Spraying contractors and large farms treat fields that are too wet, steep or tall for a tractor. They need a battery-powered multirotor spraying drone of the 100 kg class that a crew of two can take from field to field on a small trailer. We sell it from a catalogue, so buyers must be able to set it up, wash it and change worn parts themselves.

The crew prepares it for the road and for flight by hand, without tools. The aircraft must not take off with anything left unlatched. Droplet size must be adjustable in flight, independently of flow, and the remaining liquid must be reported whatever its density. If any one motor stops at full load, the drone must still land under control.

It works outdoors at 5 to 45 °C in dust, fertiliser and pesticide, and is hosed down daily.

Buyers already charge smart packs of 68.4 V and 30 Ah. Each pack is 290 × 160 × 236 mm plus its handle, weighs 13 kg, and plugs in downward. The drone must use these packs; how many is open.

| Target or limit | Value |
|---|---|
| Payload | 100 kg of liquid fertiliser at 1.3 kg/L |
| Hover power at full load, at the rotor shafts | 29 kW |
| Hover at full load, a fifth of the charge left | at least 5 min |
| Mass, empty with packs | at most 115 kg |
| Take-off pad | 4 × 4 m |
| Floor area on the trailer | 1.8 × 1.8 m |
| Filler opening above ground | at most 0.85 m |
| Total spray flow | at least 20 L/min |
| Yearly volume | 120 |

## Design

## What a full tank asks of each corner

I budget 92 kg empty with two packs. The pieces add up to nearer 104 kg, so I size for 204 kg at take-off: 2,000 N, or 500 N at each of four corners. For climb and gusts I allow 820 N a corner, 1.64 times the weight. The arms, folds and brackets must bear that. Landing at 2 g puts 1 kN on each of four legs. For the packs and the tank in their mounts I take 3 g.

## Choices that set the layout

| Question | Chosen | Alternative, and why it loses |
|---|---|---|
| Rotors | Four pairs, one above the other | Four single rotors: one stopped motor loses a corner. A flat ring of eight fits the pad and has more disc area (about 8.1 m² with 50 mm between tips, against 6.6), but needs eight arms and eight folds |
| Folding | Sideways, 130°, all the same way round | Downward: the front arm's outer part is 730 mm long and its axis only 680 mm above ground |
| Tank | L-shaped, with a tower behind the frame | A box under the frame alone: 430 × 494 × 260 mm is 55 L; 77 L are needed |
| Droplets | Spinning discs | Pressure nozzles: droplet size follows flow |

Rotors of 1,450 mm stand 1,838 and 1,908 mm apart, which leaves 388 mm between the nearest tips. Ideal hover power for a pair taken as one disc is T^1.5/√(2ρA) = 5.6 kW, or 22 kW in all. At 1,200 mm it would be 27 kW before any blade drag.

## Drives and blades

Each rotor needs an estimated 18.6 N·m at 1,890 rpm in hover and 33 N·m at 2,500 rpm. The bought frameless motor gives 19 and 35 N·m without a reducer. Its shaft runs in two 6003 bearings.

The blades fold on 21 mm bushes between friction washers. At 2,500 rpm I estimate a pull of 7.3 kN. Beside the bore the eye has (54 − 21) × 16 = 528 mm², so the direct stress is 14 MPa; flapping adds to it. At 1,920 blades a year, moulds pay. Blades up to 16 mm thick would void in one shot, so each is a core with a skin moulded over it.

## A fold that carries 600 N·m

At the front fold, 820 N × 0.73 m = 600 N·m. The two square faces bear on each other, and the joint tries to open about an edge 35 mm from the axis. Hinge and lock together must pull 17 kN, and the lock's link about 9 kN of it.

A screwed collar can be left half tight. I use a lever whose hardened roller passes over a hardened dowel and stops 2° beyond the crest, so load holds it shut. A sprung plunger latches the lever, and a sensor sees the roller only when it is past the crest. An eccentric pin takes up wear. A second plunger holds the arm folded.

The arms are carbon tube with 3 mm walls, 55 mm outside up to the fold and 50 mm beyond. Where the inner tube leaves its root, 820 N × 0.96 m gives 130 MPa.

## Tank, packs and weighing

The packs drop into the middle of the frame and the tank hangs below. Its tower brings the filler rim to 728 mm, within reach from behind. Four load cells carry the tank and weigh what is left at any density. At 3 g each rear cell bears about 1.3 kN, the tank's own 5 kg or so included, so all four are rated 150 kg, or 1.47 kN; a 100 kg cell would be some three tenths over its rating. The price is balance: the liquid sits 120 mm behind the centre, so with a full tank each rear pair carries about 32 N more, unless the nose equipment offsets it.

## From pump to droplet

Two pumps give 12 L/min each, and each feeds two discs. At 6 L/min of water and 10,000 rpm a 66 mm disc needs 0.1 kg/s × 34.6 m/s × 0.033 m = 0.11 N·m; its motor is rated 0.12. Seal and air drag come on top, so the torque must be measured. The heads hang under the rear rotors, in the downwash. Each boom comes off with a sprung catch, a valved hose coupling and two plugs. Once the boom is home, the catch drops in by itself; a loose pin without its clip would still look shut.

## Pieces at 120 aircraft a year

| Pieces | Material | Process and what it asks |
|---|---|---|
| Decks, clamp and pump plates | 6061 | Laser; flat outlines |
| Beams, arm roots, motor brackets | 6061 | Sawn extrusion, then drilled or milled; constant section |
| Folds, levers, hubs | 6061 | Milling |
| Motor bases, caps | 6061 | Turning, milling |
| Motor shafts, lock rollers | 420 stainless | Turned, hardened, ground |
| Fold pins | 42CrMo4, nickel-plated | Turning |
| Skids, braces, sockets | 6061 tube | Bent soft and then hardened to T6, or sawn; only the short sockets, sleeves, flanges and catch bosses are welded, so the long tubes keep their temper |
| Battery tray, tank hangers | 5052 | Laser and bend; this alloy takes tight bends |
| Blades and cores | PA6-GF30 | Injection moulding, two shots |
| Controller shells | ASA | Injection moulding; 1° draft |
| Tank | HDPE | Rotational moulding; rear bosses lie across the pull and are welded in |
| Canopy, chin | ASA | Vacuum forming; leaning walls |
| Shields, hub case, saddles | PA12 | Powder printing |
| Nozzle holders | ASA | Filament printing |
| Feed rings, discs | Acetal | Turning, milling |

Stators with their magnet rings, controllers, packs, pumps, sensors, carbon tubes and bearings are bought.

## Leads through a moving joint

Two copper bus bars feed a fuse box on each side, with a 125 A fuse for each controller. The power leads run inside the arms over rounded mouths at the fold. A loose coil in the outer tube pays out the 87 mm that folding takes. The flight controller has two supplies and a separate command line to every motor controller.

## Building and servicing

Beams, load cells and bus go onto the bottom deck, then the arm roots and the top deck. Nose and skids follow. The tank enters from behind over the rear brace, and leaves the same way with the skids in place. Pumps, booms, arms and rotors come next, and the packs last. Once the propeller is off, a key passes through holes in the motor's cap, so a motor comes off whole.

## Against the brief

| Target | Verdict |
|---|---|
| 100 kg payload | Met on paper for fertiliser: 77 L needed, 79 L to the brim. Only 2 L are spare, so the first moulded tank must be measured. Water-based mix stops at 79 kg |
| 29 kW in hover | Missed by 0.5 kW: 8 × 18.6 N·m × 198 rad/s = 29.5 kW. Some 3 kg must come off the metal pieces, without weakening the folds, and it has to be worked out where: 29.5 × (201/204)^1.5 = 28.9 kW. That is close, on an estimated torque, so the shaft power must then be measured. Thinner air at 45 °C adds 5 %, which makes about 30.3 kW, so larger rotors have to be worked out too |
| 5 min hover | To be tested: 4.1 kWh × 0.8 at 33 kW (90 % efficiency) gives 6 min |
| 115 kg empty | Not yet shown: the 104 kg estimate leaves under a tenth, so the aircraft must be weighed with all its leads |
| 4 × 4 m pad | Met: 3.29 × 3.36 m over the tips |
| 1.8 × 1.8 m stowed | Met: about 1.55 × 1.62 m, blades stowed and booms off |
| Filler at 0.85 m | Met: 0.73 m |
| 20 L/min | To be tested: pumps rated 24 L/min at 2.2 bar, close to what the hoses need. With fertiliser at 24 L/min the flight controller slows the discs to about 8,000 rpm |
| No tools | Hand latches do it all, but the force that closes an arm lever must be measured; road straps with hand buckles must come with the aircraft, as the stow catches hold only on gentle slopes |
| No take-off unlatched | Missed in part: sensors watch the four arm locks, but not the lever catches, battery latches or boom catches. These eight need sensors too; where they sit and how their leads run has to be worked out. So has a check of the hose couplings, boom plugs and filler cap. The flight controller refuses to start until every sensor reports its latch shut |
| Droplet size apart from flow | To be tested: disc speed sets it, within the motor's torque |
| Liquid left, at any density | To be tested: the load cells weigh it, but the hoses also pull on the tank |
| Buyers' packs | Size and weight fit: two, side by side, plugged in from above. Their grooves, latch holes and contacts are assumed, and must be checked on a buyer's pack |
| One motor stopped | To be tested: one rotor gives an estimated 534 N, and a rear corner may need 532 N. That takes 33 N·m, which the motor bears only briefly. The flight controller moves 100 N from this corner, and from the one diagonally across, to the other two: 432 N takes about 27 N·m. This is still above the 19 N·m rating, so the test must show that the motor bears it until touchdown |
| Daily hosing, chemicals, 5 to 45 °C | To be tested |
| Crew of two | Missed if lifted: 78 kg without packs is 39 kg each, against 25 kg in ISO 11228-1. A ramp and wheels have to be worked out |
| Worn parts changed by buyers | To be tested: blades, discs and whole motors unscrew |

Other weak spots:
- The rear motors may hover slightly above their 19 N·m rating, at 18.6 × 532/500 = 19.8. Weight must move forward, or the motors need a higher rating.
- Flat out, the motors take 8 × 33 N·m × 262 rad/s = 69 kW, or 1,010 A before losses. With losses this may pass the 1,100 A peak of the two battery sockets. The speed limit below brings it to about 990 A at 68.4 V, and falls further as the voltage drops. The packs may share it unevenly, so the current in each socket must be measured.
- The 10 mm pin of the fold lock is highly stressed in bending, though only half as much as an 8 mm pin would be, and needs a pull test.
- The blades need a spin test.
- At 2,500 rpm a pair would give about 875 N, above the 820 N allowed, so the flight controller holds pairs to about 2,400 rpm.

The model that follows has neither the eight further sensors, nor the check of couplings, plugs and filler cap, nor the road straps, nor the ramp and wheels, nor the 3 kg saving, nor the larger rotors. All six hold up its release.

design.py (build123d, millimetres) builds the pieces and their assembly, and ends with product, the parts list, where each made piece names the folder of its shop programs. Part 1 of 5:

FILE: design.py
"""Coaxial X8 spraying drone, 100 kg class. X points to the nose, Z up."""
import functools
import math
from collections import defaultdict
from contextlib import contextmanager

from build123d import *


X, Y, Z = Vector(1, 0, 0), Vector(0, 1, 0), Vector(0, 0, 1)
SIDES = (1, -1)


def polar(radius, angle, centre=(0, 0)):
    return centre[0] + radius * math.cos(math.radians(angle)), centre[1] + radius * math.sin(math.radians(angle))


def circle_of(radius, count, first=0):
    return [polar(radius, first + 360 * k / count) for k in range(count)]


def corners(x, y, centre=(0, 0)):
    return [(centre[0] + i * x, centre[1] + j * y) for i in SIDES for j in SIDES]


def both_sides(half):
    """The +y half of an outline, followed by its mirror image."""
    return [*half, *((p[0], -p[1], *p[2:]) for p in reversed(half) if p[1])]


# ---- Standard sizes
PITCH = {3: 0.5, 4: 0.7, 5: 0.8, 6: 1, 8: 1.25}
CLEAR = {3: 3.4, 4: 4.5, 5: 5.5, 6: 6.6, 8: 9}
CAP_HEAD = {3: (5.5, 2.5), 4: (7, 3), 5: (8.5, 4), 6: (10, 5), 8: (13, 6)}  # ISO 4762: head, key
BUTTON_HEAD = {3: (5.7, 2), 4: (7.6, 2.5), 5: (9.5, 3), 6: (10.5, 4), 8: (14, 5)}  # ISO 7380: head, key
LOCK_NUT = {4: (7, 3.2, 5), 5: (8, 4.7, 6.2), 6: (10, 5.2, 7), 8: (13, 6.8, 9.2)}  # ISO 10511: flats, hexagon, height
E_CLIP = {9: (18.5, 1.1)}  # DIN 6799 by groove: outside, thickness
TAPPING_D, TAPPING_PILOT, TAPPING_CLEAR = 3.5, 2.7, 3.9
BEARING_D, BEARING_OD, BEARING_W = 17, 35, 10  # 6003-2RS
PLUNGER_D, PLUNGER_PITCH, PLUNGER_THREAD, PLUNGER_PIN, PLUNGER_TRAVEL = 8, 1, 15, 4, 4
STOW_D, STOW_THREAD, STOW_PIN, STOW_TRAVEL = 10, 17, 5, 5  # index plunger M10 x 1
LEAD_IN = 0.5
SHEET = 3.04
DRAFT = 1

# ---- Layout
ARM_Z = 680
ARM_OFFSET = 35  # the arm axes cross the middle of the frame this far to the side
ARM_ANGLE = 45
ARM_REACH = 1300  # from there to the rotor axis
ROTOR_R = 725
FRAME_H = 110
LOW_DECK_T = 4.76  # the tank and the batteries hang from it
DECK_LOW, DECK_HIGH = ARM_Z - FRAME_H / 2 - LOW_DECK_T, ARM_Z + FRAME_H / 2  # undersides
DECK_TOP = DECK_HIGH + SHEET

# ---- Frame
FRAME_X, FRAME_Y = 215, 247  # outer faces of the beams
BEAM_W, BEAM_WEB, BEAM_FLANGE, BEAM_SCREW = 25, 3.5, 7, 14
SIDE_BEAM_L, SIDE_BEAM_SCREWS = 256, (-100, 0, 100)
CROSS_BEAM_L, CROSS_BEAM_SCREWS = 324, (-135, -45, 45, 135)
WEB_PORT_D, WEB_PORTS = 22, [(y, 32) for y in (-32, 0, 32)]  # cable ways into the chin
FUSE_BOX, FUSE_SCREWS, FUSE_SOCKET = (100, 44, 86), corners(40, 30), 10  # one inside each side beam
FUSE_IN, FUSE_OUT = (-11, (21, 33)), (-33, 16)  # y and heights of its glands and of the controllers' sockets
BAY_REAR, BAY_FRONT, BAY_Y = -143, 102, 166  # ahead of the batteries the decks close over the bus
ROOT_U, ROOT_L, ROOT_BOSS, ROOT_PAD_W = 225, 115, 40, 80
ROOT_SCREWS = [(u, v) for u in (9, 66) for v in (30, -30)]
ROOT_PIN = 97  # locating screws of the inner tube
PAD_T, WEB_T, WEB_Y = 10, 5, 8
INNER_D, OUTER_D, TUBE_WALL = 55, 50, 3
INNER_SEAT, OUTER_SEAT = 55.2, 50.05  # bond line of 0.1; slip fit before clamping
SLEEVE_R, SLEEVE_FLAT = 34, 33

# ---- Fold: x = 0 is the parting face
FOLD_S = {1: 730, -1: 675}  # parting face to rotor axis, front and rear
FOLD_RANGE, LEVER_RANGE = 130, 60  # all four arms wrap round the frame the same way
FOLD_HALF = 35
FOLD_BASE_L, FOLD_BASE_BLOCK, FOLD_BASE_FLOOR, FOLD_BASE_PIN = 100, 54, 32, -77
FOLD_HEAD_L, FOLD_HEAD_BLOCK, FOLD_HEAD_FLOOR, FOLD_HEAD_PIN = 81, 32, 16, 43
FOLD_WAY_D, FOLD_WAY_R = 44, 4  # the loom slides over rounded mouths
HINGE, HINGE_D, HINGE_BUSH_D, HINGE_EYE = (0, 48), 12, 14, 11.5
FORK_Z, TONGUE_Z = 20, 18.9
RELIEF_R = 5
COLLAR_R, COLLAR_FLAT, COLLAR_L, EAR_Y, EAR_Z, EAR_SCREW_Z = 32, 31, 26, 11, 51, 43
SLIT_W, SLIT_L = 2, 28
LEVER_PIN, ROLLER_AT, CATCH_AT = (13, -56), (-25, -45), (-45, -46)
LOCK_PIN_D, ROLLER_STUD_D, ROLLER_D, ROLLER_BORE, CATCH_HOLE, PIN_PLAY = 10, 8, 16, 10, 4.5, 0.03
ANVIL_D, ANVIL_PROUD, OVER_CENTRE = 10, 1.6, 2  # the roller rides over a hardened dowel and stops this many degrees past its crest, so the load holds the lever shut
ANVIL_SEAT = ANVIL_D - 0.03  # a press fit
ECCENTRIC, ROLLER_JOURNAL, ROLLER_PIN_FLATS, ROLLER_PIN_HEAD, ROLLER_PIN_THREAD = 0.5, 12, 13, 5, 12  # turning the roller's pin sets the draw and takes up wear
HOOK_Z, HOOK_Y, GROOVE_ROOM = 15, -60, 0.5
RAMP_H, CATCH_RAMP, CATCH_RAMP_END = 4.2, 25, -33  # ramps lift the sprung pins of both catches, which then drop in by themselves
STOW_R, STOW_HOLE, STOW_RAMP, STOW_RAMP_END, STOW_BOSS, STOW_WASHER = 24, 5.2, 30, 14, 11, 2  # the catch that holds the arm folded
CHEEK_IN, CHEEK_OUT, LEVER_BOSS_D = 15.3, 21.3, 15
LEVER_BOSS_Z = HOOK_Z + 0.5 + PLUNGER_THREAD
LEVER_BACK, LEVER_WEB, LEVER_TAIL = -67, 4, -135
SENSOR_X, SENSOR_FACE, SENSOR_L = ROLLER_AT[0], ROLLER_AT[1] + ROLLER_D / 2 + 0.5, 14  # it sees the roller only past the crest

# ---- Motor bracket, shield and controllers: x = 0 is the rotor axis
BRACKET_IN, BRACKET_OUT, BRACKET_PAD_W, BRACKET_R = -50, 26, 70, 31
BRACKET_LUG_Y, BRACKET_LUG_Z, BRACKET_SLIT = 47, 11, 3
BRACKET_CLAMPS = [(x, 40) for x in (-36, 12)]
BRACKET_PIN = -14
SHIELD_R, SHIELD_T, SHIELD_EDGE, SHIELD_H = 58, 2.5, 18, 108
SHIELD_SCREWS, SHIELD_THREAD = corners(29, 50), 10
FIN_T, FIN_TIP, FIN_NOTCH = 6, 136, 114
ESC_X, ESC_L, ESC_W, ESC_H, ESC_WALL, ESC_GAP = -158, 148, 92, 85, 2.5, 0.6
ESC_WINDOW, ESC_SCREWS = (108, 62), corners(60, 31)
ESC_PORT, ESC_PORT_D = (36, 21), 11
ESC_LUGS, ESC_LUG_T, ESC_BOSS_D, ESC_BOSS_L = (50, 49), 3, 7.5, 12
SINK_W, SINK_H, SINK_BASE, SINK_FIN, SINK_FIN_T, SINK_PITCH, SINK_FINS, SINK_FIRST = 132, 76, 4.5, 12, 2, 6, 12, -52
ESC_BODY, ESC_EARS = (84, 56, 17), [(49, -20), (-49, -20)]
LAMP_X, LAMP_D, LAMP_H = 36, 28, 12  # the controller's round lamp looks out beside the fins
ESC_POWER_X, ESC_SIGNAL_X, ESC_SOCKET = -9, -23, 10  # its sunk sockets
TUBE_SLOT, SLOT_X = (50, 22), ESC_X - 15  # in both sides of the outer tube, inside the controller housing

# ---- Motor
MOTOR_D, MOTOR_H = 120, 70
PILOT_D, PILOT_H, PILOT_RECESS = 40, 2, 2.5
FLANGE_D, FLANGE_T = 116, 5
TOWER_D, TOWER_TOP, STATOR_Z = 70, 51, 15
LOW_BEARING_Z = 3
MOTOR_SCREWS, TOWER_VENTS, TOWER_HOLE_D, MOTOR_SCREW_Z = circle_of(27, 4, 45), circle_of(27, 4), 11, 21
FLANGE_VENTS, FLANGE_VENT_D = circle_of(47, 8, 22.5), 14
STATOR_D, AIR_GAP, YOKE_ID = 110, 0.5, 115
SHAFT_FLANGE_D, SHAFT_FLANGE_Z, SHAFT_PILOT_D, SHAFT_TOP = 40, 53, 16, 102  # the pilot guides the bell before its magnets reach the stator
CAP_D, CAP_WEB_Z, CAP_LIP_Z, CAP_SPIGOT_Z = 126, 62, 64, 57
CAP_VENTS, CAP_VENT_D = circle_of(42, 8, 22.5), 20
HUB_SCREWS, CAP_SCREWS, CAP_SCREW_Z, CAP_COUNTERBORE = circle_of(15, 4, 45), circle_of(15, 2), 65.5, 8
BOND_GAP = 0.06  # stator and magnet ring are bonded slip fits, so the bearings' seats keep their size
BEARING_SEAT, JOURNAL = BEARING_OD - 0.02, BEARING_D + 0.01  # N7 and m5

# ---- Propeller: z = 0 is the top of the motor
PIVOT_X, BLADE_RANGE = 46, 91
HUB_W, HUB_FOOT, HUB_PLATE, HUB_BLOCK_X = 42, 4, 15, 18.5
EYE_R, EYE_T, BUSH_D, WASHER_T, SHIM_T = 27, 16, 21, 1, 1  # the eye bears the blade's pull and its flapping moment on the bush
WAVE_ID, WAVE_OD, WAVE_T, WAVE_GAP = 22, 30, 0.3, 0.9  # the wave washer, 1.7 high when free, presses with 35 N
EYE_Z = HUB_PLATE + WASHER_T + EYE_T / 2
HUB_TOP = HUB_PLATE + EYE_T + 2 * WASHER_T + SHIM_T + WAVE_GAP
CLAMP_T = 4.76
SHANK_L, SHANK_CORNER = 36, 8
BLADE_ROWS = [  # x from the pivot, leading edge y, trailing edge y, pitch angle, thickness
    (30, 20, -25, 0, 15.5), (40, 19, -22, 0, 15), (50, 18, -20, 1, 14),
    (60, 18, -19, 2, 13), (90, 21, -30, 10, 12.5), (120, 27, -53, 17.5, 11.5), (150, 30, -66, 19.5, 10.5),
    (195, 31, -66, 18, 10), (260, 29, -61, 15.5, 9), (340, 27, -54, 13, 8), (420, 24, -47, 11, 7),
    (500, 21, -40, 9.5, 6), (570, 18, -34, 8.5, 5), (625, 14, -29, 7.5, 4), (660, 7, -26, 7, 3), (ROTOR_R - PIVOT_X, -5, -24, 6.5, 2.2)]
# Full sections, 10 % thick with their mass well forward: the tip twists under 1 degree at 2,500 rpm, and a warm, wet blade diverges above 3,400
BLADE_SHAPE = [(0, 0), (0.04, 0.52), (0.12, 0.87), (0.25, 1), (0.45, 0.8), (0.72, 0.35), (1, 0)]  # share of the chord, of the thickness
BLADE_CAMBER, BLADE_BLEND = 0.035, 6  # the camber's moment balances the lift's; under this pitch the section blends into the shank
BLADE_GATE = 3  # the gate leaves a flat behind the eye
# A blade is moulded in two shots of one nylon, a core of a third of its thickness and then the skin, so no wall is thick enough to void
CORE_TAILS = (0.84, 0.83, 0.82, 0.8, 0.72, 0.7, 0.68, 0.66, 0.63, 0.6, 0.55, 0.5)  # share of the chord at which the core ends, section by section
CORE_ROWS, CORE_COVER = BLADE_ROWS[:len(CORE_TAILS)], 4
PIP_D, PIP_TIP, PIP_SHORT = 3.5, 1, 0.5  # pips keep the core in the middle of the second mould
PIP_ROWS, PIP_SPOTS = CORE_ROWS[4::2], BLADE_SHAPE[2:5:2]
BLADE_CONE = 2  # the tips stand higher than the roots
BLADE_LAND = 1.2  # blunt edges carry the mould's parting line

# ---- Landing gear
LEG_D, LEG_WALL, LEG_BEND_R = 25.4, 2, 55
LEG_RAKE, LEG_SPLAY = 20, 10.5
LEG_SEAT = (33, 14)  # on the root's underside: along the arm, toward the flank
LEG_FLANGE_T = 6.35
HUMP_FOOT, HUMP_TOP, HUMP_H = 183, 88, 69
SOCKET_D, SOCKET_WALL, SOCKET_L, SOCKET_BOLT, LEG_SHORT = 31.75, 3, 70, 35, 5.5
CROSS_HOLE = CLEAR[5]
BRACE_Z = {1: 262, -1: 253}
TEE_L, TEE_LEG_BOLT = 96, 38  # from the sleeve's middle
BOOM_DROP = 34  # the boom joins the rear sleeve below the brace
TEE_FLOOR, TEE_BRACE_BOLT, TEE_BRANCH = 21, 44, 60
BOOM_D, BOOM_WALL, BOOM_START, BOOM_END = 20, 1.5, 60, 790
BOOM_SOCKET_D, BOOM_SOCKET_WALL, BOOM_SOCKET_L, BOOM_ROOT_BOLT, BOOM_HOLE, BOOM_SEAT = 28.575, 4.2, 160, 135, CLEAR[4], 20.5
BOOM_CATCH, BOOM_BOSS_D = BOOM_D / 2 + 0.5 + STOW_THREAD, 19.05  # for transport a boom comes off by hand: a sprung catch, a hose coupling and two plugs
COUPLING_AT, COUPLING_L, LEAD_PLUG_X, LEAD_PLUG_L, LEAD_PLUGS = (165, 0, -34), 40, 215, 44, {"Inner": (17, -22), "Outer": (19, -6)}

# ---- Nozzles: x along the boom from the leg, z from its axis
NOZZLES = {"Outer": (850, -45, 730), "Inner": (672, -77, 590)}  # x of the head, z of the cup's rim, x of the bolt
HOLDER_SLEEVE, HOLDER_SPAN = 30, 32
CUP_D, CUP_H, NOZZLE_MOTOR, MOTOR_NOSE, MOTOR_LEAD_Z = 54, 44, (36, 38), 6, 22
VALVE_THREAD_D = 10  # M10 x 1
NOZZLE_SCREW, FEED_Z, FEED_FACE = 9.5, -14, 25
RING_H, RING_FLOOR, GALLERY_D, RING_OUTLET, RING_GLAND = 24, 3, 26, 11, (39.2, 2.6)  # the gland of an O-ring 36 x 2
RING_SCREWS, RING_SCREW_L = circle_of(23, 3), 32
SPINDLE_D, SPINDLE_FLATS, SPINDLE_DOG, SPINDLE_THREAD = 8, 5.5, 2, 8
DISC_D, DISC_DROP, DISC_T, DISC_HUB, DISC_HUB_D, DISC_SHAFT, DISC_GROOVES = 66, RING_H + 6, 3, 3, 14, 5, 36

# ---- Tank: 79 L to the brim; the rated 100 kg is 77 L of liquid fertiliser at 1.3 kg/L
TANK_WALL, TANK_R, TANK_Y = 3.5, 32, 232
TANK_FLOOR, TANK_SHELF, TANK_TOP, TOWER_FRONT = 205, 465, 618, -200
TANK_SIDE = [(262, TANK_SHELF), (-160, TANK_SHELF), (TOWER_FRONT, 505), (TOWER_FRONT, TANK_TOP), (-490, TANK_TOP), (-490, 470),
             (-415, 372), (-200, 268), (-60, TANK_FLOOR), (100, TANK_FLOOR), (262, 292)]
TANK_FACETS = [((0, TANK_Y, 455), (0, 1, 0.19)), ((0, TANK_Y, 310), (0, 1, -0.45)), ((-340, TANK_Y, 0), (-0.2, 1, 0))]  # point, outward
TANK_BEADS, BEAD_R, BEAD_L, BEAD_DEPTH = (-70, 45, 160), 24, 185, 8  # stiffen the shelf under the batteries
NECK_X, NECK_D, NECK_TOP, NECK_PITCH, NECK_THREAD = -378, 140, 728, 4, 24
NECK_RING, NECK_BORE = 40, 119.9  # the threaded end is a ring of its own, butt-welded on
OUTLETS, OUTLET_D, OUTLET_THREAD, OUTLET_PITCH = [(-30, y) for y in (135, -135, 0)], 24, 16, 1.5
HANGER_T, HANGER_R = 4.76, 7.5
INSERT_D, INSERT_L, INSERT_FLANGE, INSERT_HEAD = 12, 14, 20, 1.5  # in blind bosses, so no screw's hole reaches the liquid
MOUNT_D, MOUNT_L, MOUNT_FLANGE_D, MOUNT_FLANGE = 20, 14, 29, 4  # the front bosses are moulded; the rear ones lie across the pull and are welded in
FRONT_HANGER_X, FRONT_HANGER_Z, FRONT_HANGER_HOLES = 122, 480, [(0, -60), (0, -110)]
REAR_HANGER_Y, REAR_HANGER_HOLES = 140, corners(20, 23, (0, -47))
HANGER_REACH = 25
CELL_X, CELL_W, CELL_H, CELL_PAD, CELL_SCREWS, CELL_ACCESS = (-10, 120), 25, 30, 3, [(97, 0), (112, 0)], 16  # from the loaded hole
HANGER_ROD_D = 22.225

# ---- Batteries and bus
BATTERY_REAR, BATTERY_FRONT, BATTERY_NOSE, BATTERY_W, BATTERY_TOP = -140, 100, 150, 160, 796
BATTERY_PLAY, BATTERY_FOOT, BATTERY_TAPER = 0.4, 12, 25  # the tapered foot finds the bay and pushes the latch back
RAIL_X, RAIL_T, RAIL_SCREWS, RAIL_THREAD, RAIL_BEVEL = (-160, 120), 7.94, [(-152, 0), (112, 0)], 10, 3
BATTERY_Y = (RAIL_T + BATTERY_PLAY + BATTERY_W) / 2
TRAY_Z, TRAY_T, TRAY_R, TRAY_L, TRAY_X, TRAY_Y, TRAY_RIM = 560, SHEET, 3.5, 250, -15, 168, 196
TRAY_SCREWS = [(x, y) for x in (-100, 0, 100) for y in (186, -186)]
GUIDE_X, GUIDE_L, GUIDE_H, GUIDE_SCREWS, LATCH_Z = -15, 84, 44, [(x, 8) for x in (-34, 34)], 28
TONGUE_X, TONGUE_W, TONGUE_T = 30, 10, 4
TONGUE_TAPER, GUIDE_BEVEL, BEVEL_RISE = (4, 15), 2, math.tan(math.radians(60))  # lead-ins: on each flank of a tongue, and over the guide's face
SOCKET_X, SOCKET_Z, SOCKET_W, SOCKET_H, SOCKET_SCREW = (116, 192), 670, 56, 62, 18
BUS_Z, BUS_H, BUS_Y, BUS_TAB, BUS_LUG, BUS_R = 18, 20, 128, 36, 24, 3.5

# ---- Nose: facets as (plan angle of the outward side, distance from the middle of the frame, height, lean)
CANOPY_T, CANOPY_R, GASKET_T, GASKET_SQUEEZE = 2.5, 14, 3, 1.1
CANOPY_POST, CHIN_POST = 90, 120
CROWN_T, CHIN_T = 2.7, 2.9  # the sheet stays thickest where it meets the tool first
CANOPY_RIM, CANOPY_TOP = DECK_TOP + GASKET_T - GASKET_SQUEEZE, DECK_TOP + CANOPY_POST + CROWN_T
CANOPY_FACETS = [(180, -168, 741, 6), (90, 208, 741, 6), (60, 313, 741, 6), (33, 410, 741, 6), (0, 466, 741, 6),
                 (90, 200, 790, 71), (60, 306, 774, 56), (33, 404, 768, 52), (0, 461, 762, 52)]
CHIN_RIM, CHIN_FLOOR, CHIN_REAR = DECK_HIGH - GASKET_T + GASKET_SQUEEZE, DECK_HIGH - CHIN_POST - CHIN_T, FRAME_X + 7
CHIN_NOTCH, NOTCH_SEAL, NOTCH_SEAL_T = 119.9, (112, 140), 14  # the leads enter by a half-round notch in its back wall, sealed against the beam
CHIN_FRONT, CHIN_LEAN = 450, 18
CAMERA_BED = 0.08  # a film of sealant under the camera
CHIN_FACETS = [(180, -CHIN_REAR, CHIN_RIM, 3), (90, 138, CHIN_RIM, 10), (45, 366, CHIN_RIM, 14), (0, CHIN_FRONT, CHIN_RIM, CHIN_LEAN)]
NOSE_PLAN = [(265, 207), (396, 132, 14), (464, 28, 14)]
CANOPY_POSTS = [(238, 68), (238, -68), (346, 30), (346, -30)]
CHIN_POSTS = [(252, 88), (252, -88), (370, 48), (370, -48)]
RADAR_X, RADAR_D, RADAR_H = 252, 90, 100
RADAR_SCREWS = circle_of(34, 4, 45)
GNSS, GNSS_D, GNSS_TOP = (234, 152), 30, 856
MAST_HOLE, MAST_SEAL_D, MAST_SEAL_Z = 34, 36, (792, 813)  # foam, squeezed by a third
CAMERA_Z, CAMERA_SCREW, CAMERA_PORT = 682, 30, 22
CHIN_PORT, WHIP_PORT, DECK_WAY = (277, 42), (290, 160), ((384, 420), (-46, 46))  # cable ways
WHIP_U, WHIP_L, WHIP_BOSS = 382, 190, 14
HUB_X, BOARD, BOARD_T, BOARD_SCREWS = 290, (72, 124), 1.6, corners(31, 57)
PORT_PITCH, PLUG_H = 17, 10
PORT_Y = [(k - 2.5) * PORT_PITCH for k in range(6)]
BUS_ROWS, POWER_ROW = (28, 17), 4  # plugs for 12 V and CAN; for pack voltage and CAN
FEED_PORT = (-26, 42)  # pack voltage in
MODULE, MODULE_AT = (44, 30, 14), (356, -84)  # the flight controller's second supply
MODULE_SCREWS = [(MODULE_AT[0] + i * 16, MODULE_AT[1]) for i in SIDES]
PEG_D, PEG_AT = 1.8, (5.3, -5.6)  # polarising peg of a Molex Mega-Fit header, from the port's middle

# ---- Pump deck under the front brace: x, y from the brace's middle
PLATE, SADDLE_Y, SADDLE_SCREW = (108, 450), 210, 21
PUMP_Y, PUMP_D, PUMP_DROP, PUMP_SCREWS = 140, 60, 34, corners(36, 22)
CASE, CASE_WALL, CASE_SCREWS = (84, 136, 52), 3, corners(48, 60)
CASE_SEAL = 2  # the gap in which the foam gasket is squeezed
CASE_PORT_Z, GROMMET_D = -12, 10
PANEL_D, TRUNK_SOCKET_D, PANEL_PLAY, PANEL_FRONT, PANEL_BACK = 10, 16, 0.5, 11, 5  # sealed sockets M10 x 0.75 and M16 x 1
METER_Z = 495
HOSE_D, HOSE_BORE, HOSE_R, BARB_L, BARB_BORE, HOSE_GRIP = 12, 8, 32, 22, 6, 18
DELIVERY, SUCTION = (HOSE_D, HOSE_BORE, HOSE_R), (18, 13, 70)  # outside, bore, bend radius
LEAD_D, BOOM_HOSE, BOOM_LEADS, BOOM_TIES = 5, (0, -16), {"Inner": (7.6, -10.4), "Outer": (11.4, -6)}, (320, 375, 430)


# ======== Modelling aids
def outline(points):
    """A face through (x, y) or (x, y, corner radius)."""
    spots, runs = [Vector(p[0], p[1]) for p in points], []
    for k, p in enumerate(points):
        at = spots[k]
        if len(p) > 2 and p[2]:
            a, b = (spots[k - 1] - at).normalized(), (spots[(k + 1) % len(spots)] - at).normalized()
            half = math.radians(a.get_angle(b)) / 2
            reach = p[2] / math.tan(half)
            runs.append([at + a * reach, at + (a + b).normalized() * (p[2] / math.sin(half) - p[2]), at + b * reach])
        else:
            runs.append([at])
    edges = []
    for run, after in zip(runs, runs[1:] + runs[:1]):
        if len(run) == 3:
            edges.append(Edge.make_three_point_arc(*run))
        if (after[0] - run[-1]).length > 1e-6:
            edges.append(Edge.make_line(run[-1], after[0]))
    face = Face(Wire(edges))
    return face if face.normal_at().Z > 0 else -face


def slab(face, start, end, plane=Plane.XY, mode=Mode.ADD):
    """Extrudes a face that is drawn on XY between two heights over the plane."""
    extrude(plane.offset(start) * face, end - start, dir=plane.z_dir, mode=mode)


def block(xs, ys, zs, radius=0, mode=Mode.ADD):
    slab(outline([(xs[i], ys[j], radius) for i, j in ((0, 0), (1, 0), (1, 1), (0, 1))]), *zs, mode=mode)


def turned(profile, at=Location(), mode=Mode.ADD):
    """Revolves (radius, z) points about z."""
    add(at * Solid.revolve(Plane.XZ * outline(profile), 360, Axis.Z), mode=mode)


def rods(d, length, spots, along=Z, mode=Mode.ADD):
    with Locations(*[Plane(spot, z_dir=along) for spot in spots]):
        Cylinder(d / 2, length, align=(Align.CENTER, Align.CENTER, Align.MIN), mode=mode)


def holes(d, depth, spots, along=-Z):
    rods(d, depth, spots, along, Mode.SUBTRACT)


def seat(d, depth, spot, along=-Z):
    """A bore with a lead-in at its mouth."""
    turned([(0, 0), (d / 2 + LEAD_IN, 0), (d / 2, LEAD_IN), (d / 2, depth), (0, depth)], Plane(spot, z_dir=along).location, Mode.SUBTRACT)


def blind_thread(d, depth, spots, along=-Z):
    """A tapped hole over the longer hole of its tap drill."""
    core, drilled = (d - PITCH[d]) / 2, depth + 3 * PITCH[d]
    for spot in spots:
        turned([(0, 0), (d / 2, 0), (d / 2, depth), (core, depth), (core, drilled), (0, drilled + 0.6 * core)], Plane(spot, z_dir=along).location, Mode.SUBTRACT)


def level(spots, z):
    return [(x, y, z) for x, y in spots]


def tube_profile(d, bore, z0, z1, edge=0):
    r = d / 2
    outer = [(r - edge, z0), (r, z0 + edge), (r, z1 - edge), (r - edge, z1)] if edge else [(r, z0), (r, z1)]
    return [(bore / 2, z0), *outer, (bore / 2, z1)]


def strip(path, thickness, radius):
    """The section of a bent sheet along its middle line, with the inside bend radius."""
    spots, sides = [Vector(*p) for p in path], ([], [])
    for k, at in enumerate(spots):
        before = (at - spots[k - 1]).normalized() if k else (spots[1] - at).normalized()
        after = (spots[k + 1] - at).normalized() if k + 1 < len(spots) else before
        left, turn = Z.cross(before + after) / (1 + before.dot(after)), before.cross(after).Z
        for side, hand in zip(sides, SIDES):
            edge = at + left * (hand * thickness / 2)
            side.append((edge.X, edge.Y, 0 if abs(turn) < 1e-6 else radius + thickness * (turn * hand < 0)))
    return outline(sides[0] + sides[1][::-1])


def aim(at, along):
    return Plane(at, z_dir=along).location


def spot(place, x=0, y=0, z=0):
    return (place * Pos(x, y, z)).position


def way(place, direction):
    return spot(place, *direction) - place.position


ACROSS = Plane.YZ  # sections across an arm: y, z
SIDE_ON = Plane.XZ  # side views: x, z, extruded toward -y
ARM_AXES = {(end, side): Pos(0, side * ARM_OFFSET, ARM_Z) * Rot(0, 0, side * (90 - end * (90 - ARM_ANGLE))) for end in SIDES for side in SIDES}


def on_root(u, v):
    """A point of the front left arm root in the plan."""
    return tuple(spot(ARM_AXES[1, 1], ROOT_U + u, v))[:2]


def four_ways(spots):
    return [(i * x, j * y) for x, y in spots for i in SIDES for j in SIDES]


# ======== Frame
BEAM_SCREWS = [(x, j * (FRAME_Y - BEAM_SCREW)) for x in SIDE_BEAM_SCREWS for j in SIDES] + [(i * (FRAME_X - BEAM_SCREW), y) for y in CROSS_BEAM_SCREWS for i in SIDES]
DECK_ROOT_SCREWS = four_ways([on_root(u, v) for u, v in ROOT_SCREWS])
GUIDE_Y = RAIL_T / 2 + BATTERY_PLAY + BATTERY_W
CELL_SPOTS = {1: [(FRONT_HANGER_X, j * (TANK_Y + INSERT_HEAD + HANGER_T - HANGER_REACH)) for j in SIDES],
              -1: [(TOWER_FRONT + MOUNT_FLANGE + INSERT_HEAD + HANGER_REACH, j * REAR_HANGER_Y) for j in SIDES]}


def cell_place(end, side):
    """The front cells reach aft from their loaded end, the rear ones inward."""
    return Pos(*CELL_SPOTS[end][side < 0], DECK_LOW) * Rot(0, 0, 180 if end > 0 else -90 * side)


DECK_CELL_SCREWS = [tuple(spot(cell_place(end, side), *at))[:2] for end in SIDES for side in SIDES for at in CELL_SCREWS]


def deck_plan(nose):
    flank, front = on_root(ROOT_L - ROOT_BOSS, ROOT_PAD_W / 2), on_root(ROOT_L - ROOT_BOSS, -ROOT_PAD_W / 2)
    corner = [(FRAME_X, front[1] - front[0] + FRAME_X, 5), (*front, 3), (*flank, 3), (flank[0] - flank[1] + FRAME_Y, FRAME_Y, 5)]
    ahead = [*reversed(NOSE_PLAN), *corner[1:]] if nose else corner
    return outline(both_sides([*ahead, *((-x, y, r) for x, y, r in reversed(corner))]))


def make_deck(top):
    thick = SHEET if top else LOW_DECK_T
    with BuildPart() as deck:
        slab(deck_plan(top), 0, thick)
        block((BAY_REAR, BAY_FRONT), (-BAY_Y, BAY_Y), (0, thick), 6, Mode.SUBTRACT)
        holes(CLEAR[5], thick, BEAM_SCREWS, Z)
        holes(CLEAR[8], thick, DECK_ROOT_SCREWS, Z)
        holes(CELL_ACCESS, thick, CELL_SPOTS[1] + CELL_SPOTS[-1], Z)
        if top:
            for j in SIDES:  # for the batteries' plugs
                block((0, BATTERY_NOSE + 2), [j * BATTERY_Y + k * (SOCKET_W / 2 + 2) for k in (-1, 1)], (0, thick), 4, Mode.SUBTRACT)
            holes(CLEAR[4], thick, CANOPY_POSTS + CHIN_POSTS + RAIL_SCREWS, Z)
            holes(CLEAR[3], thick, [(HUB_X + x, y) for x, y in BOARD_SCREWS] + MODULE_SCREWS, Z)
            holes(CLEAR[5], thick, [(GNSS[0], j * GNSS[1]) for j in SIDES] + [(GUIDE_X + x, j * (GUIDE_Y + y)) for x, y in GUIDE_SCREWS for j in SIDES], Z)
            block(*DECK_WAY, (0, thick), 10, Mode.SUBTRACT)
            holes(GROMMET_D, thick, [(WHIP_PORT[0], j * WHIP_PORT[1]) for j in SIDES], Z)
        else:
            holes(CLEAR[5], thick, [(TRAY_X + x, y) for x, y in TRAY_SCREWS], Z)
            holes(CLEAR[6], thick, DECK_CELL_SCREWS, Z)
    return deck.part


def make_top_deck():
    return make_deck(True)


def make_bottom_deck():
    return make_deck(False)


def beam_section():
    """A channel whose back lies on x = 0; it opens toward -x."""
    high = FRAME_H / 2
    return outline(both_sides([(0, high, 1), (-BEAM_W, high, 1), (-BEAM_W, high - BEAM_FLANGE, 1), (-BEAM_WEB, high - BEAM_FLANGE, 3)]))


SOCKET_SCREWS = [(j * BATTERY_Y + i * SOCKET_SCREW, SOCKET_Z - ARM_Z) for j in SIDES for i in SIDES]


def make_beam(length, screws, ports=(), sockets=()):
    with BuildPart() as beam:
        slab(beam_section(), -length / 2, length / 2, SIDE_ON)
        holes(5, FRAME_H, [(-BEAM_SCREW, y, FRAME_H / 2) for y in screws])
        for d, spots in ((WEB_PORT_D, ports), (CLEAR[5], sockets)):
            if spots:
                holes(d, BEAM_WEB + 3, [(0, y, z) for y, z in spots], -X)
    return beam.part


def make_side_beam():
    return make_beam(SIDE_BEAM_L, SIDE_BEAM_SCREWS, sockets=FUSE_SCREWS)


def make_rear_beam():
    return make_beam(CROSS_BEAM_L, CROSS_BEAM_SCREWS)


def make_front_beam():
    return make_beam(CROSS_BEAM_L, CROSS_BEAM_SCREWS, WEB_PORTS, SOCKET_SCREWS)


def ring_section(ring, bore, pad_w, clamp=False):
    """An extruded ring that two pairs of webs tie to a pad above and below."""
    with BuildSketch() as section:
        Circle(ring)
        with Locations(*[(0, k * (FRAME_H - PAD_T) / 2) for k in SIDES]):
            RectangleRounded(pad_w, PAD_T, 1)
        with Locations(*[(j * (WEB_Y + WEB_T / 2), 0) for j in SIDES]):
            Rectangle(WEB_T, FRAME_H - PAD_T)
        if clamp:
            add(outline(both_sides([(BRACKET_LUG_Y, BRACKET_LUG_Z, 1.5), (0, BRACKET_LUG_Z)])))
            add(outline(both_sides([(0, 7), (-ring - 2, 7, 1)])))
        fillet([v for v in section.vertices() if abs(abs(v.X) - WEB_Y - WEB_T / 2) < WEB_T], 2)
        Circle(bore / 2, mode=Mode.SUBTRACT)
    return section.face()


def root_section():
    return ring_section(SLEEVE_R, INNER_SEAT - 0.8, ROOT_PAD_W)


def bracket_section():
    return ring_section(BRACKET_R, OUTER_SEAT - 0.8, BRACKET_PAD_W, True)


def sleeve_section(radius=SLEEVE_R, flat=SLEEVE_FLAT):
    with BuildSketch() as section:
        Circle(radius)
        Rectangle(3 * radius, 2 * flat, mode=Mode.INTERSECT)
    return section.face()


def make_arm_root():
    with BuildPart() as root:
        slab(root_section(), 0, ROOT_L - ROOT_BOSS, ACROSS)
        slab(sleeve_section(), ROOT_L - ROOT_BOSS, ROOT_L, ACROSS)
        seat(INNER_SEAT, ROOT_L, (ROOT_L, 0, 0), -X)
        for k in SIDES:
            holes(8, PAD_T + 1, level(ROOT_SCREWS, k * FRAME_H / 2), -k * Z)
        holes(5, 2 * SLEEVE_R, [(ROOT_PIN, 0, SLEEVE_R)])
    return root.part


# ======== Arms and folds
def inner_length(end):
    return ARM_REACH - FOLD_S[end] - FOLD_BASE_FLOOR - ROOT_U


def make_inner_tube(end):
    length = inner_length(end)
    with BuildPart() as tube:
        turned(tube_profile(INNER_D, INNER_D - 2 * TUBE_WALL, 0, length), aim((0, 0, 0), X))
        holes(5.1, INNER_D, [(x, 0, INNER_D / 2) for x in (ROOT_PIN, length + FOLD_BASE_FLOOR + FOLD_BASE_PIN)])
    return tube.part


def make_outer_tube(end):
    with BuildPart() as tube:
        turned(tube_profile(OUTER_D, OUTER_D - 2 * TUBE_WALL, FOLD_HEAD_FLOOR - FOLD_S[end], BRACKET_OUT), aim((0, 0, 0), X))
        holes(5.1, OUTER_D, [(FOLD_HEAD_PIN - FOLD_S[end], 0, OUTER_D / 2)])
        holes(5.1, OUTER_D / 2, [(BRACKET_PIN, 0, 0)], -Y)
        with BuildSketch(SIDE_ON):
            with Locations((SLOT_X, 0)):
                SlotOverall(*TUBE_SLOT)
        extrude(amount=OUTER_D, both=True, mode=Mode.SUBTRACT)
    return tube.part


def stop_face(pivot, gap, facing, along):
    """A point on a stop face that stands gap from a pivot and looks toward the angle facing."""
    return polar(along, facing + 90, polar(gap, facing, pivot))


RELIEF_AT = (0, HINGE[1] - HINGE_EYE - RELIEF_R)
ROLLER_SWING = math.dist(LEVER_PIN, ROLLER_AT)
ROLLER_ANGLE = math.degrees(math.atan2(ROLLER_AT[1] - LEVER_PIN[1], ROLLER_AT[0] - LEVER_PIN[0]))
ROLLER_PIN_AT = (ROLLER_AT[0], ROLLER_AT[1] - ECCENTRIC)
PAST_CREST = polar(ROLLER_SWING, OVER_CENTRE)  # the shut roller, along and across the line from the lever's pin through the anvil
ANVIL_AT = polar(PAST_CREST[0] - math.sqrt(((ROLLER_D + ANVIL_D) / 2) ** 2 - PAST_CREST[1] ** 2), ROLLER_ANGLE + OVER_CENTRE, LEVER_PIN)
STOW_AT, STOW_HOLE_AT = polar(STOW_R, FOLD_RANGE, HINGE), polar(STOW_R, 0, HINGE)


def ramp(y, z, inward, angle):
    """What a catch's ramp takes off the edge at y, z: its foot, its top and that edge."""
    return [(y, z - RAMP_H), (y + inward * RAMP_H / math.tan(math.radians(angle)), z), (y, z)]


HOOK_RAMP, TONGUE_RAMP = ramp(HOOK_Y, HOOK_Z, 1, CATCH_RAMP), ramp(HINGE[1] + HINGE_EYE, TONGUE_Z, -1, STOW_RAMP)


def cable_way(length, along):
    r = FOLD_WAY_D / 2
    turned([(0, -1), (r + FOLD_WAY_R, -1), (r + FOLD_WAY_R, 0), (r, 0, FOLD_WAY_R), (r, length), (0, length)], aim((0, 0, 0), along), Mode.SUBTRACT)


def hook_plan():
    """The groove clears the roller on both flanks; only the anvil stands into it."""
    with BuildSketch() as plan:
        add(outline([(0, 0), (0, HOOK_Y, 1), (-FOLD_BASE_BLOCK, HOOK_Y, 4), (-FOLD_BASE_BLOCK, 0)]))
        with BuildLine(mode=Mode.PRIVATE):
            swing = CenterArc(LEVER_PIN, ROLLER_SWING + (GROOVE_ROOM - ANVIL_PROUD) / 2, ROLLER_ANGLE, 45)
        SlotArc(swing, ROLLER_D + GROOVE_ROOM + ANVIL_PROUD, mode=Mode.SUBTRACT)
        fillet([v for v in plan.vertices() if abs(v.Y - HOOK_Y) < 0.01 and abs(v.X - ROLLER_AT[0]) < ROLLER_D], 2)
    return plan.face()


def make_fold_base():
    gap, facing, eye = HINGE[1] - FOLD_HALF, FOLD_RANGE - 90, HINGE[1] - HINGE_EYE
    knee = stop_face(HINGE, gap, facing, (gap * math.cos(math.radians(facing)) - HINGE_EYE) / math.sin(math.radians(facing)))
    horn = [(*stop_face(HINGE, off, facing, STOW_R + STOW_BOSS), 10) for off in (gap, -STOW_BOSS)]
    fork = outline([(0, 0), (0, eye), (HINGE_EYE, eye, HINGE_EYE), (*knee, 10), *horn, (-FOLD_BASE_BLOCK, FOLD_HALF + 2), (-FOLD_BASE_BLOCK, 0)])
    with BuildPart() as base:
        block((-FOLD_BASE_BLOCK, 0), (-FOLD_HALF, FOLD_HALF), (-FOLD_HALF, FOLD_HALF))
        slab(sleeve_section(), -FOLD_BASE_L, -FOLD_BASE_BLOCK, ACROSS)
        slab(fork, FORK_Z, FOLD_HALF)
        slab(fork, -FOLD_HALF, -FORK_Z)
        slab(hook_plan(), -HOOK_Z, HOOK_Z)
        slab(outline(HOOK_RAMP), -FOLD_BASE_BLOCK, CATCH_RAMP_END, ACROSS, Mode.SUBTRACT)
        holes(2 * RELIEF_R, 2 * FOLD_HALF, [(*RELIEF_AT, FOLD_HALF)])
        cable_way(FOLD_BASE_L, -X)
        seat(INNER_SEAT, FOLD_BASE_L - FOLD_BASE_FLOOR, (-FOLD_BASE_L, 0, 0), X)
        for k in SIDES:
            seat(HINGE_D, FOLD_HALF, (*HINGE, k * FOLD_HALF), -k * Z)
        holes(ANVIL_SEAT, 2 * HOOK_Z, [(*ANVIL_AT, HOOK_Z)])
        holes(CATCH_HOLE, 2 * HOOK_Z, [(*CATCH_AT, HOOK_Z)])
        holes(STOW_D, FOLD_HALF, [(*STOW_AT, FOLD_HALF)])
        holes(5, 2 * SLEEVE_R, [(FOLD_BASE_PIN, 0, SLEEVE_R)])
        holes(6, -ROLLER_AT[1], [(SENSOR_X, 0, 0)], -Y)
    return base.part


def collar_section():
    with BuildSketch() as section:
        Circle(COLLAR_R)
        Rectangle(2 * EAR_Y, 2 * EAR_Z)
        fillet([v for v in section.vertices() if 1 < abs(v.Y) < COLLAR_R], 6.5)
        fillet([v for v in section.vertices() if abs(v.Y) > EAR_Z - 1], 2)
    return section.face()


EAR_SCREWS = [(FOLD_HEAD_L - COLLAR_L / 2, k * EAR_SCREW_Z) for k in SIDES]


def make_fold_head():
    eye = HINGE[1] - HINGE_EYE
    tongue = outline([(0, 0), (FOLD_HEAD_BLOCK, 0), (FOLD_HEAD_BLOCK, HINGE[1] + HINGE_EYE, 4),
                      (-HINGE_EYE, HINGE[1] + HINGE_EYE, HINGE_EYE), (-HINGE_EYE, eye, HINGE_EYE), (0, eye)])
    lug = outline([(0, 0), (0, -FOLD_HALF), (2, LEVER_PIN[1] - 11, 9), (2 * LEVER_PIN[0] - 2, LEVER_PIN[1] - 11, 9), (FOLD_HEAD_BLOCK, -FOLD_HALF), (FOLD_HEAD_BLOCK, 0)])
    with BuildPart() as head:
        block((0, FOLD_HEAD_BLOCK), (-FOLD_HALF, FOLD_HALF), (-FOLD_HALF, FOLD_HALF))
        slab(collar_section(), FOLD_HEAD_BLOCK, FOLD_HEAD_L, ACROSS)
        for zs in ((COLLAR_FLAT, EAR_Z), (-EAR_Z, -COLLAR_FLAT)):
            block((FOLD_HEAD_BLOCK, FOLD_HEAD_L - COLLAR_L), (-FOLD_HALF, FOLD_HALF), zs, mode=Mode.SUBTRACT)
        slab(tongue, -TONGUE_Z, TONGUE_Z)
        slab(lug, -HOOK_Z, HOOK_Z)
        holes(2 * RELIEF_R, 2 * FOLD_HALF, [(*RELIEF_AT, FOLD_HALF)])
        slab(outline(TONGUE_RAMP), STOW_RAMP_END, FOLD_HEAD_BLOCK, ACROSS, Mode.SUBTRACT)
        holes(STOW_HOLE, 2 * TONGUE_Z, [(*STOW_HOLE_AT, TONGUE_Z)])
        cable_way(FOLD_HEAD_L, X)
        seat(OUTER_SEAT, FOLD_HEAD_L - FOLD_HEAD_FLOOR, (FOLD_HEAD_L, 0, 0), -X)
        for k in SIDES:
            seat(HINGE_BUSH_D, TONGUE_Z, (*HINGE, k * TONGUE_Z), -k * Z)
        holes(LOCK_PIN_D, 2 * HOOK_Z, [(*LEVER_PIN, HOOK_Z)])
        holes(5, 2 * COLLAR_FLAT, [(FOLD_HEAD_PIN, 0, COLLAR_FLAT)])
        block((FOLD_HEAD_L - SLIT_L, FOLD_HEAD_L), (-SLIT_W / 2, SLIT_W / 2), (-EAR_Z, EAR_Z), mode=Mode.SUBTRACT)
        holes(CLEAR[6], EAR_Y, [(x, 0, z) for x, z in EAR_SCREWS], -Y)
        holes(6, EAR_Y, [(x, 0, z) for x, z in EAR_SCREWS], Y)
    return head.part


LEVER_WEB_END = -8


def make_lock_lever():
    gap, facing = -FOLD_HALF - LEVER_PIN[1], 90 - LEVER_RANGE
    cheek = outline([(LEVER_TAIL, LEVER_BACK, 1.5), (26, LEVER_BACK, 6), (*stop_face(LEVER_PIN, gap, facing, -13), 2), (*stop_face(LEVER_PIN, gap, facing, -2), 2),
                     (0, -FOLD_HALF, 5), (-FOLD_BASE_BLOCK - 2, -FOLD_HALF, 10), (LEVER_TAIL, LEVER_BACK + 7, 3)])
    with BuildPart() as lever:
        slab(cheek, -CHEEK_OUT, CHEEK_OUT)
        block((LEVER_TAIL, 40), (LEVER_BACK + LEVER_WEB, 0), (-CHEEK_IN, CHEEK_IN), mode=Mode.SUBTRACT)
        slab(outline(both_sides([(40, CHEEK_IN), (LEVER_WEB_END, CHEEK_IN, 10)])), 0, -LEVER_BACK, SIDE_ON, Mode.SUBTRACT)
        for k in SIDES:
            rods(LEVER_BOSS_D, LEVER_BOSS_Z - CHEEK_OUT, [(*CATCH_AT, k * CHEEK_OUT)], k * Z)
        holes(PLUNGER_D, 2 * LEVER_BOSS_Z, [(*CATCH_AT, LEVER_BOSS_Z)])
        holes(LOCK_PIN_D, 2 * CHEEK_OUT, [(*LEVER_PIN, CHEEK_OUT)])
        holes(ROLLER_STUD_D, 2 * CHEEK_OUT, [(*ROLLER_PIN_AT, CHEEK_OUT)])
        holes(ROLLER_JOURNAL, CHEEK_OUT, [(*ROLLER_PIN_AT, CHEEK_OUT)])
    return lever.part


def pin_profile(d, grip, head, groove):
    """A headed pin for a DIN 6799 clip; z = 0 under the head."""
    r, slot = (d - PIN_PLAY) / 2, E_CLIP[groove][1] + 0.05
    end = -grip - slot - 2.5
    return [(0, end), (r - LEAD_IN, end), (r, end + LEAD_IN), (r, -grip - slot), (groove / 2, -grip - slot), (groove / 2, -grip), (r, -grip), (r, 0),
            (head / 2, 0), (head / 2, 2.5), (head / 2 - LEAD_IN, 3), (0, 3)]


HINGE_GRIP, LOCK_GRIP = 2 * FOLD_HALF + 0.3, 2 * CHEEK_OUT + 0.3
HINGE_PIN_PROFILE = pin_profile(HINGE_D, HINGE_GRIP, 17, 9)
LOCK_PIN_PROFILE = pin_profile(LOCK_PIN_D, LOCK_GRIP, 15, 9)
ROLLER_PROFILE = tube_profile(ROLLER_D, ROLLER_BORE, -HOOK_Z, HOOK_Z, LEAD_IN)
STUD_R, ECCENTRIC_R, JOURNAL_R = ((d - PIN_PLAY) / 2 for d in (ROLLER_STUD_D, ROLLER_BORE, ROLLER_JOURNAL))
STUD_END, ECCENTRIC_END, JOURNAL_END = -2 * CHEEK_OUT - ROLLER_PIN_THREAD, -CHEEK_OUT - CHEEK_IN, CHEEK_IN - CHEEK_OUT


def make_turned(profile):
    with BuildPart() as part:
        turned(profile)
    return part.part


def make_hinge_pin():
    return make_turned(HINGE_PIN_PROFILE)


def make_lock_pin():
    return make_turned(LOCK_PIN_PROFILE)


def make_roller_pin():
    """z = 0 under the head. A lock nut on the M8 stud draws the eccentric's shoulder against the lever's lower cheek."""
    with BuildPart() as pin:
        hexagon(ROLLER_PIN_FLATS, 0, ROLLER_PIN_HEAD)
        rods(2 * JOURNAL_R, -JOURNAL_END, [(0, 0, JOURNAL_END)])
        rods(2 * ECCENTRIC_R, JOURNAL_END - ECCENTRIC_END, [(ECCENTRIC, 0, ECCENTRIC_END)])
        turned(chamfered([(0, STUD_END), (STUD_R, STUD_END), (STUD_R, ECCENTRIC_END), (0, ECCENTRIC_END)], 1))
    return pin.part


def make_lock_roller():
    return make_turned(ROLLER_PROFILE)


def make_motor_bracket():
    with BuildPart() as bracket:
        slab(bracket_section(), BRACKET_IN, BRACKET_OUT, ACROSS)
        seat(OUTER_SEAT, BRACKET_OUT - BRACKET_IN, (BRACKET_IN, 0, 0), X)
        block((BRACKET_IN, BRACKET_OUT), (0, BRACKET_LUG_Y), (-BRACKET_SLIT / 2, BRACKET_SLIT / 2), mode=Mode.SUBTRACT)
        for k in SIDES:
            seat(PILOT_D, PILOT_RECESS, (0, 0, k * FRAME_H / 2), -k * Z)
            holes(6, PAD_T, level(MOTOR_SCREWS, k * FRAME_H / 2), -k * Z)
        holes(CLEAR[5], BRACKET_LUG_Z, BRACKET_CLAMPS, Z)
        holes(5, BRACKET_LUG_Z, BRACKET_CLAMPS)
        holes(5, BRACKET_R + 2, [(BRACKET_PIN, 0, 0)], -Y)
        blind_thread(4, SHIELD_THREAD, [(BRACKET_OUT, y, z) for y, z in SHIELD_SCREWS], -X)
    return bracket.part


SHIELD_SEAT = BRACKET_OUT + 12

def make_shield(fin):
    """The grey cover of the motor bracket; fin is the side of its forked transport rest, or 0."""
    high = SHIELD_H / 2
    with BuildPart() as shield:
        turned([(SHIELD_R - SHIELD_T, -high), (SHIELD_R, -high), (SHIELD_R, 17), (SHIELD_R - 0.8, 18), (SHIELD_R, 19), (SHIELD_R, high), (SHIELD_R - SHIELD_T, high)])
        split(bisect_by=ACROSS.offset(SHIELD_EDGE))
        for y, z in SHIELD_SCREWS:
            ys = sorted((y - math.copysign(6, y), y + math.copysign(6, y)))
            block((BRACKET_OUT, SHIELD_R), ys, sorted((z - math.copysign(7, z), math.copysign(high, z))))
        turned(tube_profile(3 * SHIELD_R, 2 * SHIELD_R, -high, high), mode=Mode.SUBTRACT)
        holes(CLEAR[4], SHIELD_R, [(0, y, z) for y, z in SHIELD_SCREWS], X)
        holes(9, SHIELD_R, [(SHIELD_SEAT, y, z) for y, z in SHIELD_SCREWS], X)
        with BuildSketch(ACROSS.offset(BRACKET_OUT)):  # cooling slots
            with Locations((0, -32)):
                RectangleRounded(66, 16, 4)
            with Locations((-20, 33), (20, 33)):
                RectangleRounded(24, 13, 3)
        extrude(amount=SHIELD_R, mode=Mode.SUBTRACT)
        if fin:
            plate = both_sides([(FIN_TIP, 33, 3), (FIN_TIP - 4, 39, 3), (52.5, 50)])
            slab(outline([(fin * p[0], *p[1:]) for p in plate]), SHIELD_EDGE, SHIELD_EDGE + FIN_T, ACROSS)
            with BuildSketch(ACROSS.offset(SHIELD_EDGE)):
                with Locations((fin * (FIN_NOTCH + 20), 0)):
                    SlotCenterToCenter(40, OUTER_D + 3)
            extrude(amount=FIN_T, mode=Mode.SUBTRACT)
    return shield.part


def make_rear_shield():
    return make_shield(0)


def make_right_shield():
    return make_shield(1)


def make_left_shield():
    return make_shield(-1)


CLIP_EAR = 7


def slit_collar(bore, x0, x1):
    """Adds a collar about x that one tapping screw draws shut at the top."""
    middle, high = (x0 + x1) / 2, bore / 2 + 8
    rods(bore + 8, x1 - x0, [(x0, 0, 0)], X)
    block((x0, x1), (-CLIP_EAR, CLIP_EAR + 2), (0, high + 5))
    holes(bore, x1 - x0, [(x0, 0, 0)], X)
    block((x0, x1), (-3, -1), (0, high + 5), mode=Mode.SUBTRACT)
    holes(TAPPING_CLEAR, CLIP_EAR, [(middle, -2, high)], -Y)
    holes(TAPPING_PILOT, 2 * CLIP_EAR, [(middle, -2, high)], Y)


def drafted(plan, start, end, plane=Plane.XY, mode=Mode.ADD):
    """Extrudes a face from one height over the plane to another, narrowing by the draft."""
    extrude(plane.offset(start) * plan, abs(end - start), dir=plane.z_dir * math.copysign(1, end - start), taper=DRAFT, mode=mode)


def rounded_plan(long, wide, radius):
    return outline([(x, y, radius) for x, y in both_sides([(long / 2, wide / 2), (-long / 2, wide / 2)])])


def cone(d, length, at, along, mode=Mode.ADD):
    """A boss or core that narrows by the draft."""
    turned([(0, 0), (d / 2, 0), (d / 2 - length * math.tan(math.radians(DRAFT)), length), (0, length)], aim(at, along), mode)


ESC_RIM, ESC_TOP, ESC_PORT_AT = ESC_GAP / 2, ESC_W / 2, (ESC_L / 2, -ESC_PORT[1], ESC_PORT[0])


def controller_body():
    """The outside of one shell; z = 0 is the plane of the split."""
    x, y = ESC_LUGS
    with BuildPart(mode=Mode.PRIVATE) as body:
        drafted(rounded_plan(ESC_L, ESC_H, 6), ESC_RIM, ESC_TOP)
        fillet(body.faces().sort_by(Axis.Z)[-1].edges(), 3)
        for at in corners(x, y):
            inward = math.copysign(ESC_H / 2 - 1, at[1])
            slab(outline([(at[0] - 6, inward), (at[0] - 6, at[1] + math.copysign(5, at[1]), 4.5), (at[0] + 6, at[1] + math.copysign(5, at[1]), 4.5), (at[0] + 6, inward)]), ESC_RIM, ESC_RIM + ESC_LUG_T)
            if at[1] < 0:
                cone(ESC_BOSS_D, ESC_BOSS_L, (*at, ESC_RIM), Z)
        for at in level(ESC_SCREWS, ESC_TOP):
            cone(TAPPING_PILOT + 0.2, ESC_BOSS_L - 2, at, -Z, Mode.SUBTRACT)
    return body.part


def make_controller_shell(drilled=True):
    """Two of them, one turned over, clamp the arm and carry a heat sink each."""
    with BuildPart() as shell:
        add(controller_body())
        drafted(rounded_plan(ESC_L - 2 * ESC_WALL, ESC_H - 2 * ESC_WALL, 3.5), ESC_RIM, ESC_TOP - ESC_WALL, mode=Mode.SUBTRACT)
        fillet(shell.edges().filter_by_position(Axis.Z, ESC_TOP - ESC_WALL - 0.01, ESC_TOP - ESC_WALL + 0.01), ESC_WALL / 2)
        for at in level(ESC_SCREWS, ESC_TOP):
            cone(ESC_BOSS_D, ESC_BOSS_L, at, -Z)
            cone(TAPPING_PILOT + 0.2, ESC_BOSS_L - 2, at, -Z, Mode.SUBTRACT)
        slab(rounded_plan(*ESC_WINDOW, 4), ESC_TOP - ESC_WALL, ESC_TOP, mode=Mode.SUBTRACT)
        holes(OUTER_D, ESC_L, [(ESC_L / 2, 0, 0)], -X)
        holes(TAPPING_CLEAR, ESC_BOSS_L, level(corners(*ESC_LUGS)[::2], 0), Z)
        for at in level(corners(*ESC_LUGS)[1::2], ESC_RIM):
            cone(TAPPING_PILOT + 0.2, ESC_BOSS_L, at, Z, Mode.SUBTRACT)
        if drilled:
            holes(ESC_PORT_D, 2 * ESC_WALL, [ESC_PORT_AT], -X)
    return shell.part


def sink_section():
    fins = [SINK_FIRST + k * SINK_PITCH for k in range(SINK_FINS)]
    half, top = SINK_FIN_T / 2, SINK_BASE + SINK_FIN
    teeth = [p for x in fins for p in ((x - half, SINK_BASE, 0.6), (x - half, top, 1), (x + half, top, 1), (x + half, SINK_BASE, 0.6))]
    return outline([(SINK_W / 2, 0, 0.5), (-SINK_W / 2, 0, 0.5), (-SINK_W / 2, SINK_BASE, 1), *teeth, (SINK_W / 2, SINK_BASE, 1)])


def make_heat_sink():
    with BuildPart() as sink:
        slab(sink_section(), -SINK_H / 2, SINK_H / 2)
        holes(TAPPING_CLEAR, SINK_BASE, [(x, 0, z) for x, z in ESC_SCREWS], Y)
        holes(3, SINK_BASE, [(x, 0, z) for x, z in ESC_EARS], Y)
        holes(LAMP_D, SINK_BASE, [(LAMP_X, 0, 0)], Y)
    return sink.part


def make_antenna_clip():
    with BuildPart() as clip:
        rods(14, INNER_D / 2 + WHIP_BOSS, [(0, 0, 0)], -Z)
        slit_collar(INNER_D + 0.3, -8, 8)
        holes(7, INNER_D, [(0, 0, 0)])
    return clip.part


# ======== Motor and propeller
def chamfered(profile, *where):
    """Puts a lead-in on the numbered corners of a turned profile."""
    out = []
    for k, p in enumerate(profile):
        near = (profile[k - 1], profile[(k + 1) % len(profile)]) if k in where else ()
        out += [tuple(a + (b - a) * LEAD_IN / math.dist(p, q) for a, b in zip(p, q)) for q in near] or [p]
    return out


HIGH_BEARING_Z, LOW_BEARING_TOP = TOWER_TOP - BEARING_W, LOW_BEARING_Z + BEARING_W
MOTOR_BASE_PROFILE = chamfered([
    (BEARING_SEAT / 2, -PILOT_H), (PILOT_D / 2 - 0.03, -PILOT_H), (PILOT_D / 2 - 0.03, 0), (FLANGE_D / 2, 0), (FLANGE_D / 2, FLANGE_T), (TOWER_D / 2 + 3, FLANGE_T),
    (TOWER_D / 2 + 3, STATOR_Z), ((TOWER_D - BOND_GAP) / 2, STATOR_Z), ((TOWER_D - BOND_GAP) / 2, TOWER_TOP), (BEARING_SEAT / 2, TOWER_TOP), (BEARING_SEAT / 2, HIGH_BEARING_Z),
    (15.5, HIGH_BEARING_Z), (15.5, LOW_BEARING_TOP), (BEARING_SEAT / 2, LOW_BEARING_TOP)], 0, 1, 3, 4, 8, 9)
CIRCLIP_GROOVE, CIRCLIP_SLOT = 16.2, 1.1  # DIN 471, 17 x 1
SHAFT_PROFILE = chamfered([
    (0, 0), (JOURNAL / 2, 0), (JOURNAL / 2, LOW_BEARING_Z - CIRCLIP_SLOT), (CIRCLIP_GROOVE / 2, LOW_BEARING_Z - CIRCLIP_SLOT), (CIRCLIP_GROOVE / 2, LOW_BEARING_Z),
    (JOURNAL / 2, LOW_BEARING_Z), (JOURNAL / 2, TOWER_TOP), (10.5, TOWER_TOP), (10.5, SHAFT_FLANGE_Z), (SHAFT_FLANGE_D / 2, SHAFT_FLANGE_Z),
    (SHAFT_FLANGE_D / 2, CAP_WEB_Z), (SHAFT_PILOT_D / 2 - 0.02, CAP_WEB_Z), (SHAFT_PILOT_D / 2 - 0.02, SHAFT_TOP), (0, SHAFT_TOP)], 1, 9, 10, 12)
CAP_PROFILE = chamfered([
    (SHAFT_PILOT_D / 2, CAP_WEB_Z), (YOKE_ID / 2 - 3, CAP_WEB_Z), (YOKE_ID / 2 - 3, CAP_SPIGOT_Z), ((YOKE_ID - BOND_GAP) / 2, CAP_SPIGOT_Z), ((YOKE_ID - BOND_GAP) / 2, CAP_LIP_Z),
    (CAP_D / 2, CAP_LIP_Z), (CAP_D / 2, MOTOR_H - 3), (CAP_D / 2 - 5, MOTOR_H), (SHAFT_PILOT_D / 2, MOTOR_H)], 0, 3, 5)
SPACER_PROFILE = tube_profile(21, BEARING_D + 0.5, LOW_BEARING_TOP, HIGH_BEARING_Z)
BUSH_PROFILE = tube_profile(BUSH_D - 0.1, 8.1, 0, HUB_TOP - HUB_PLATE, 0.3)
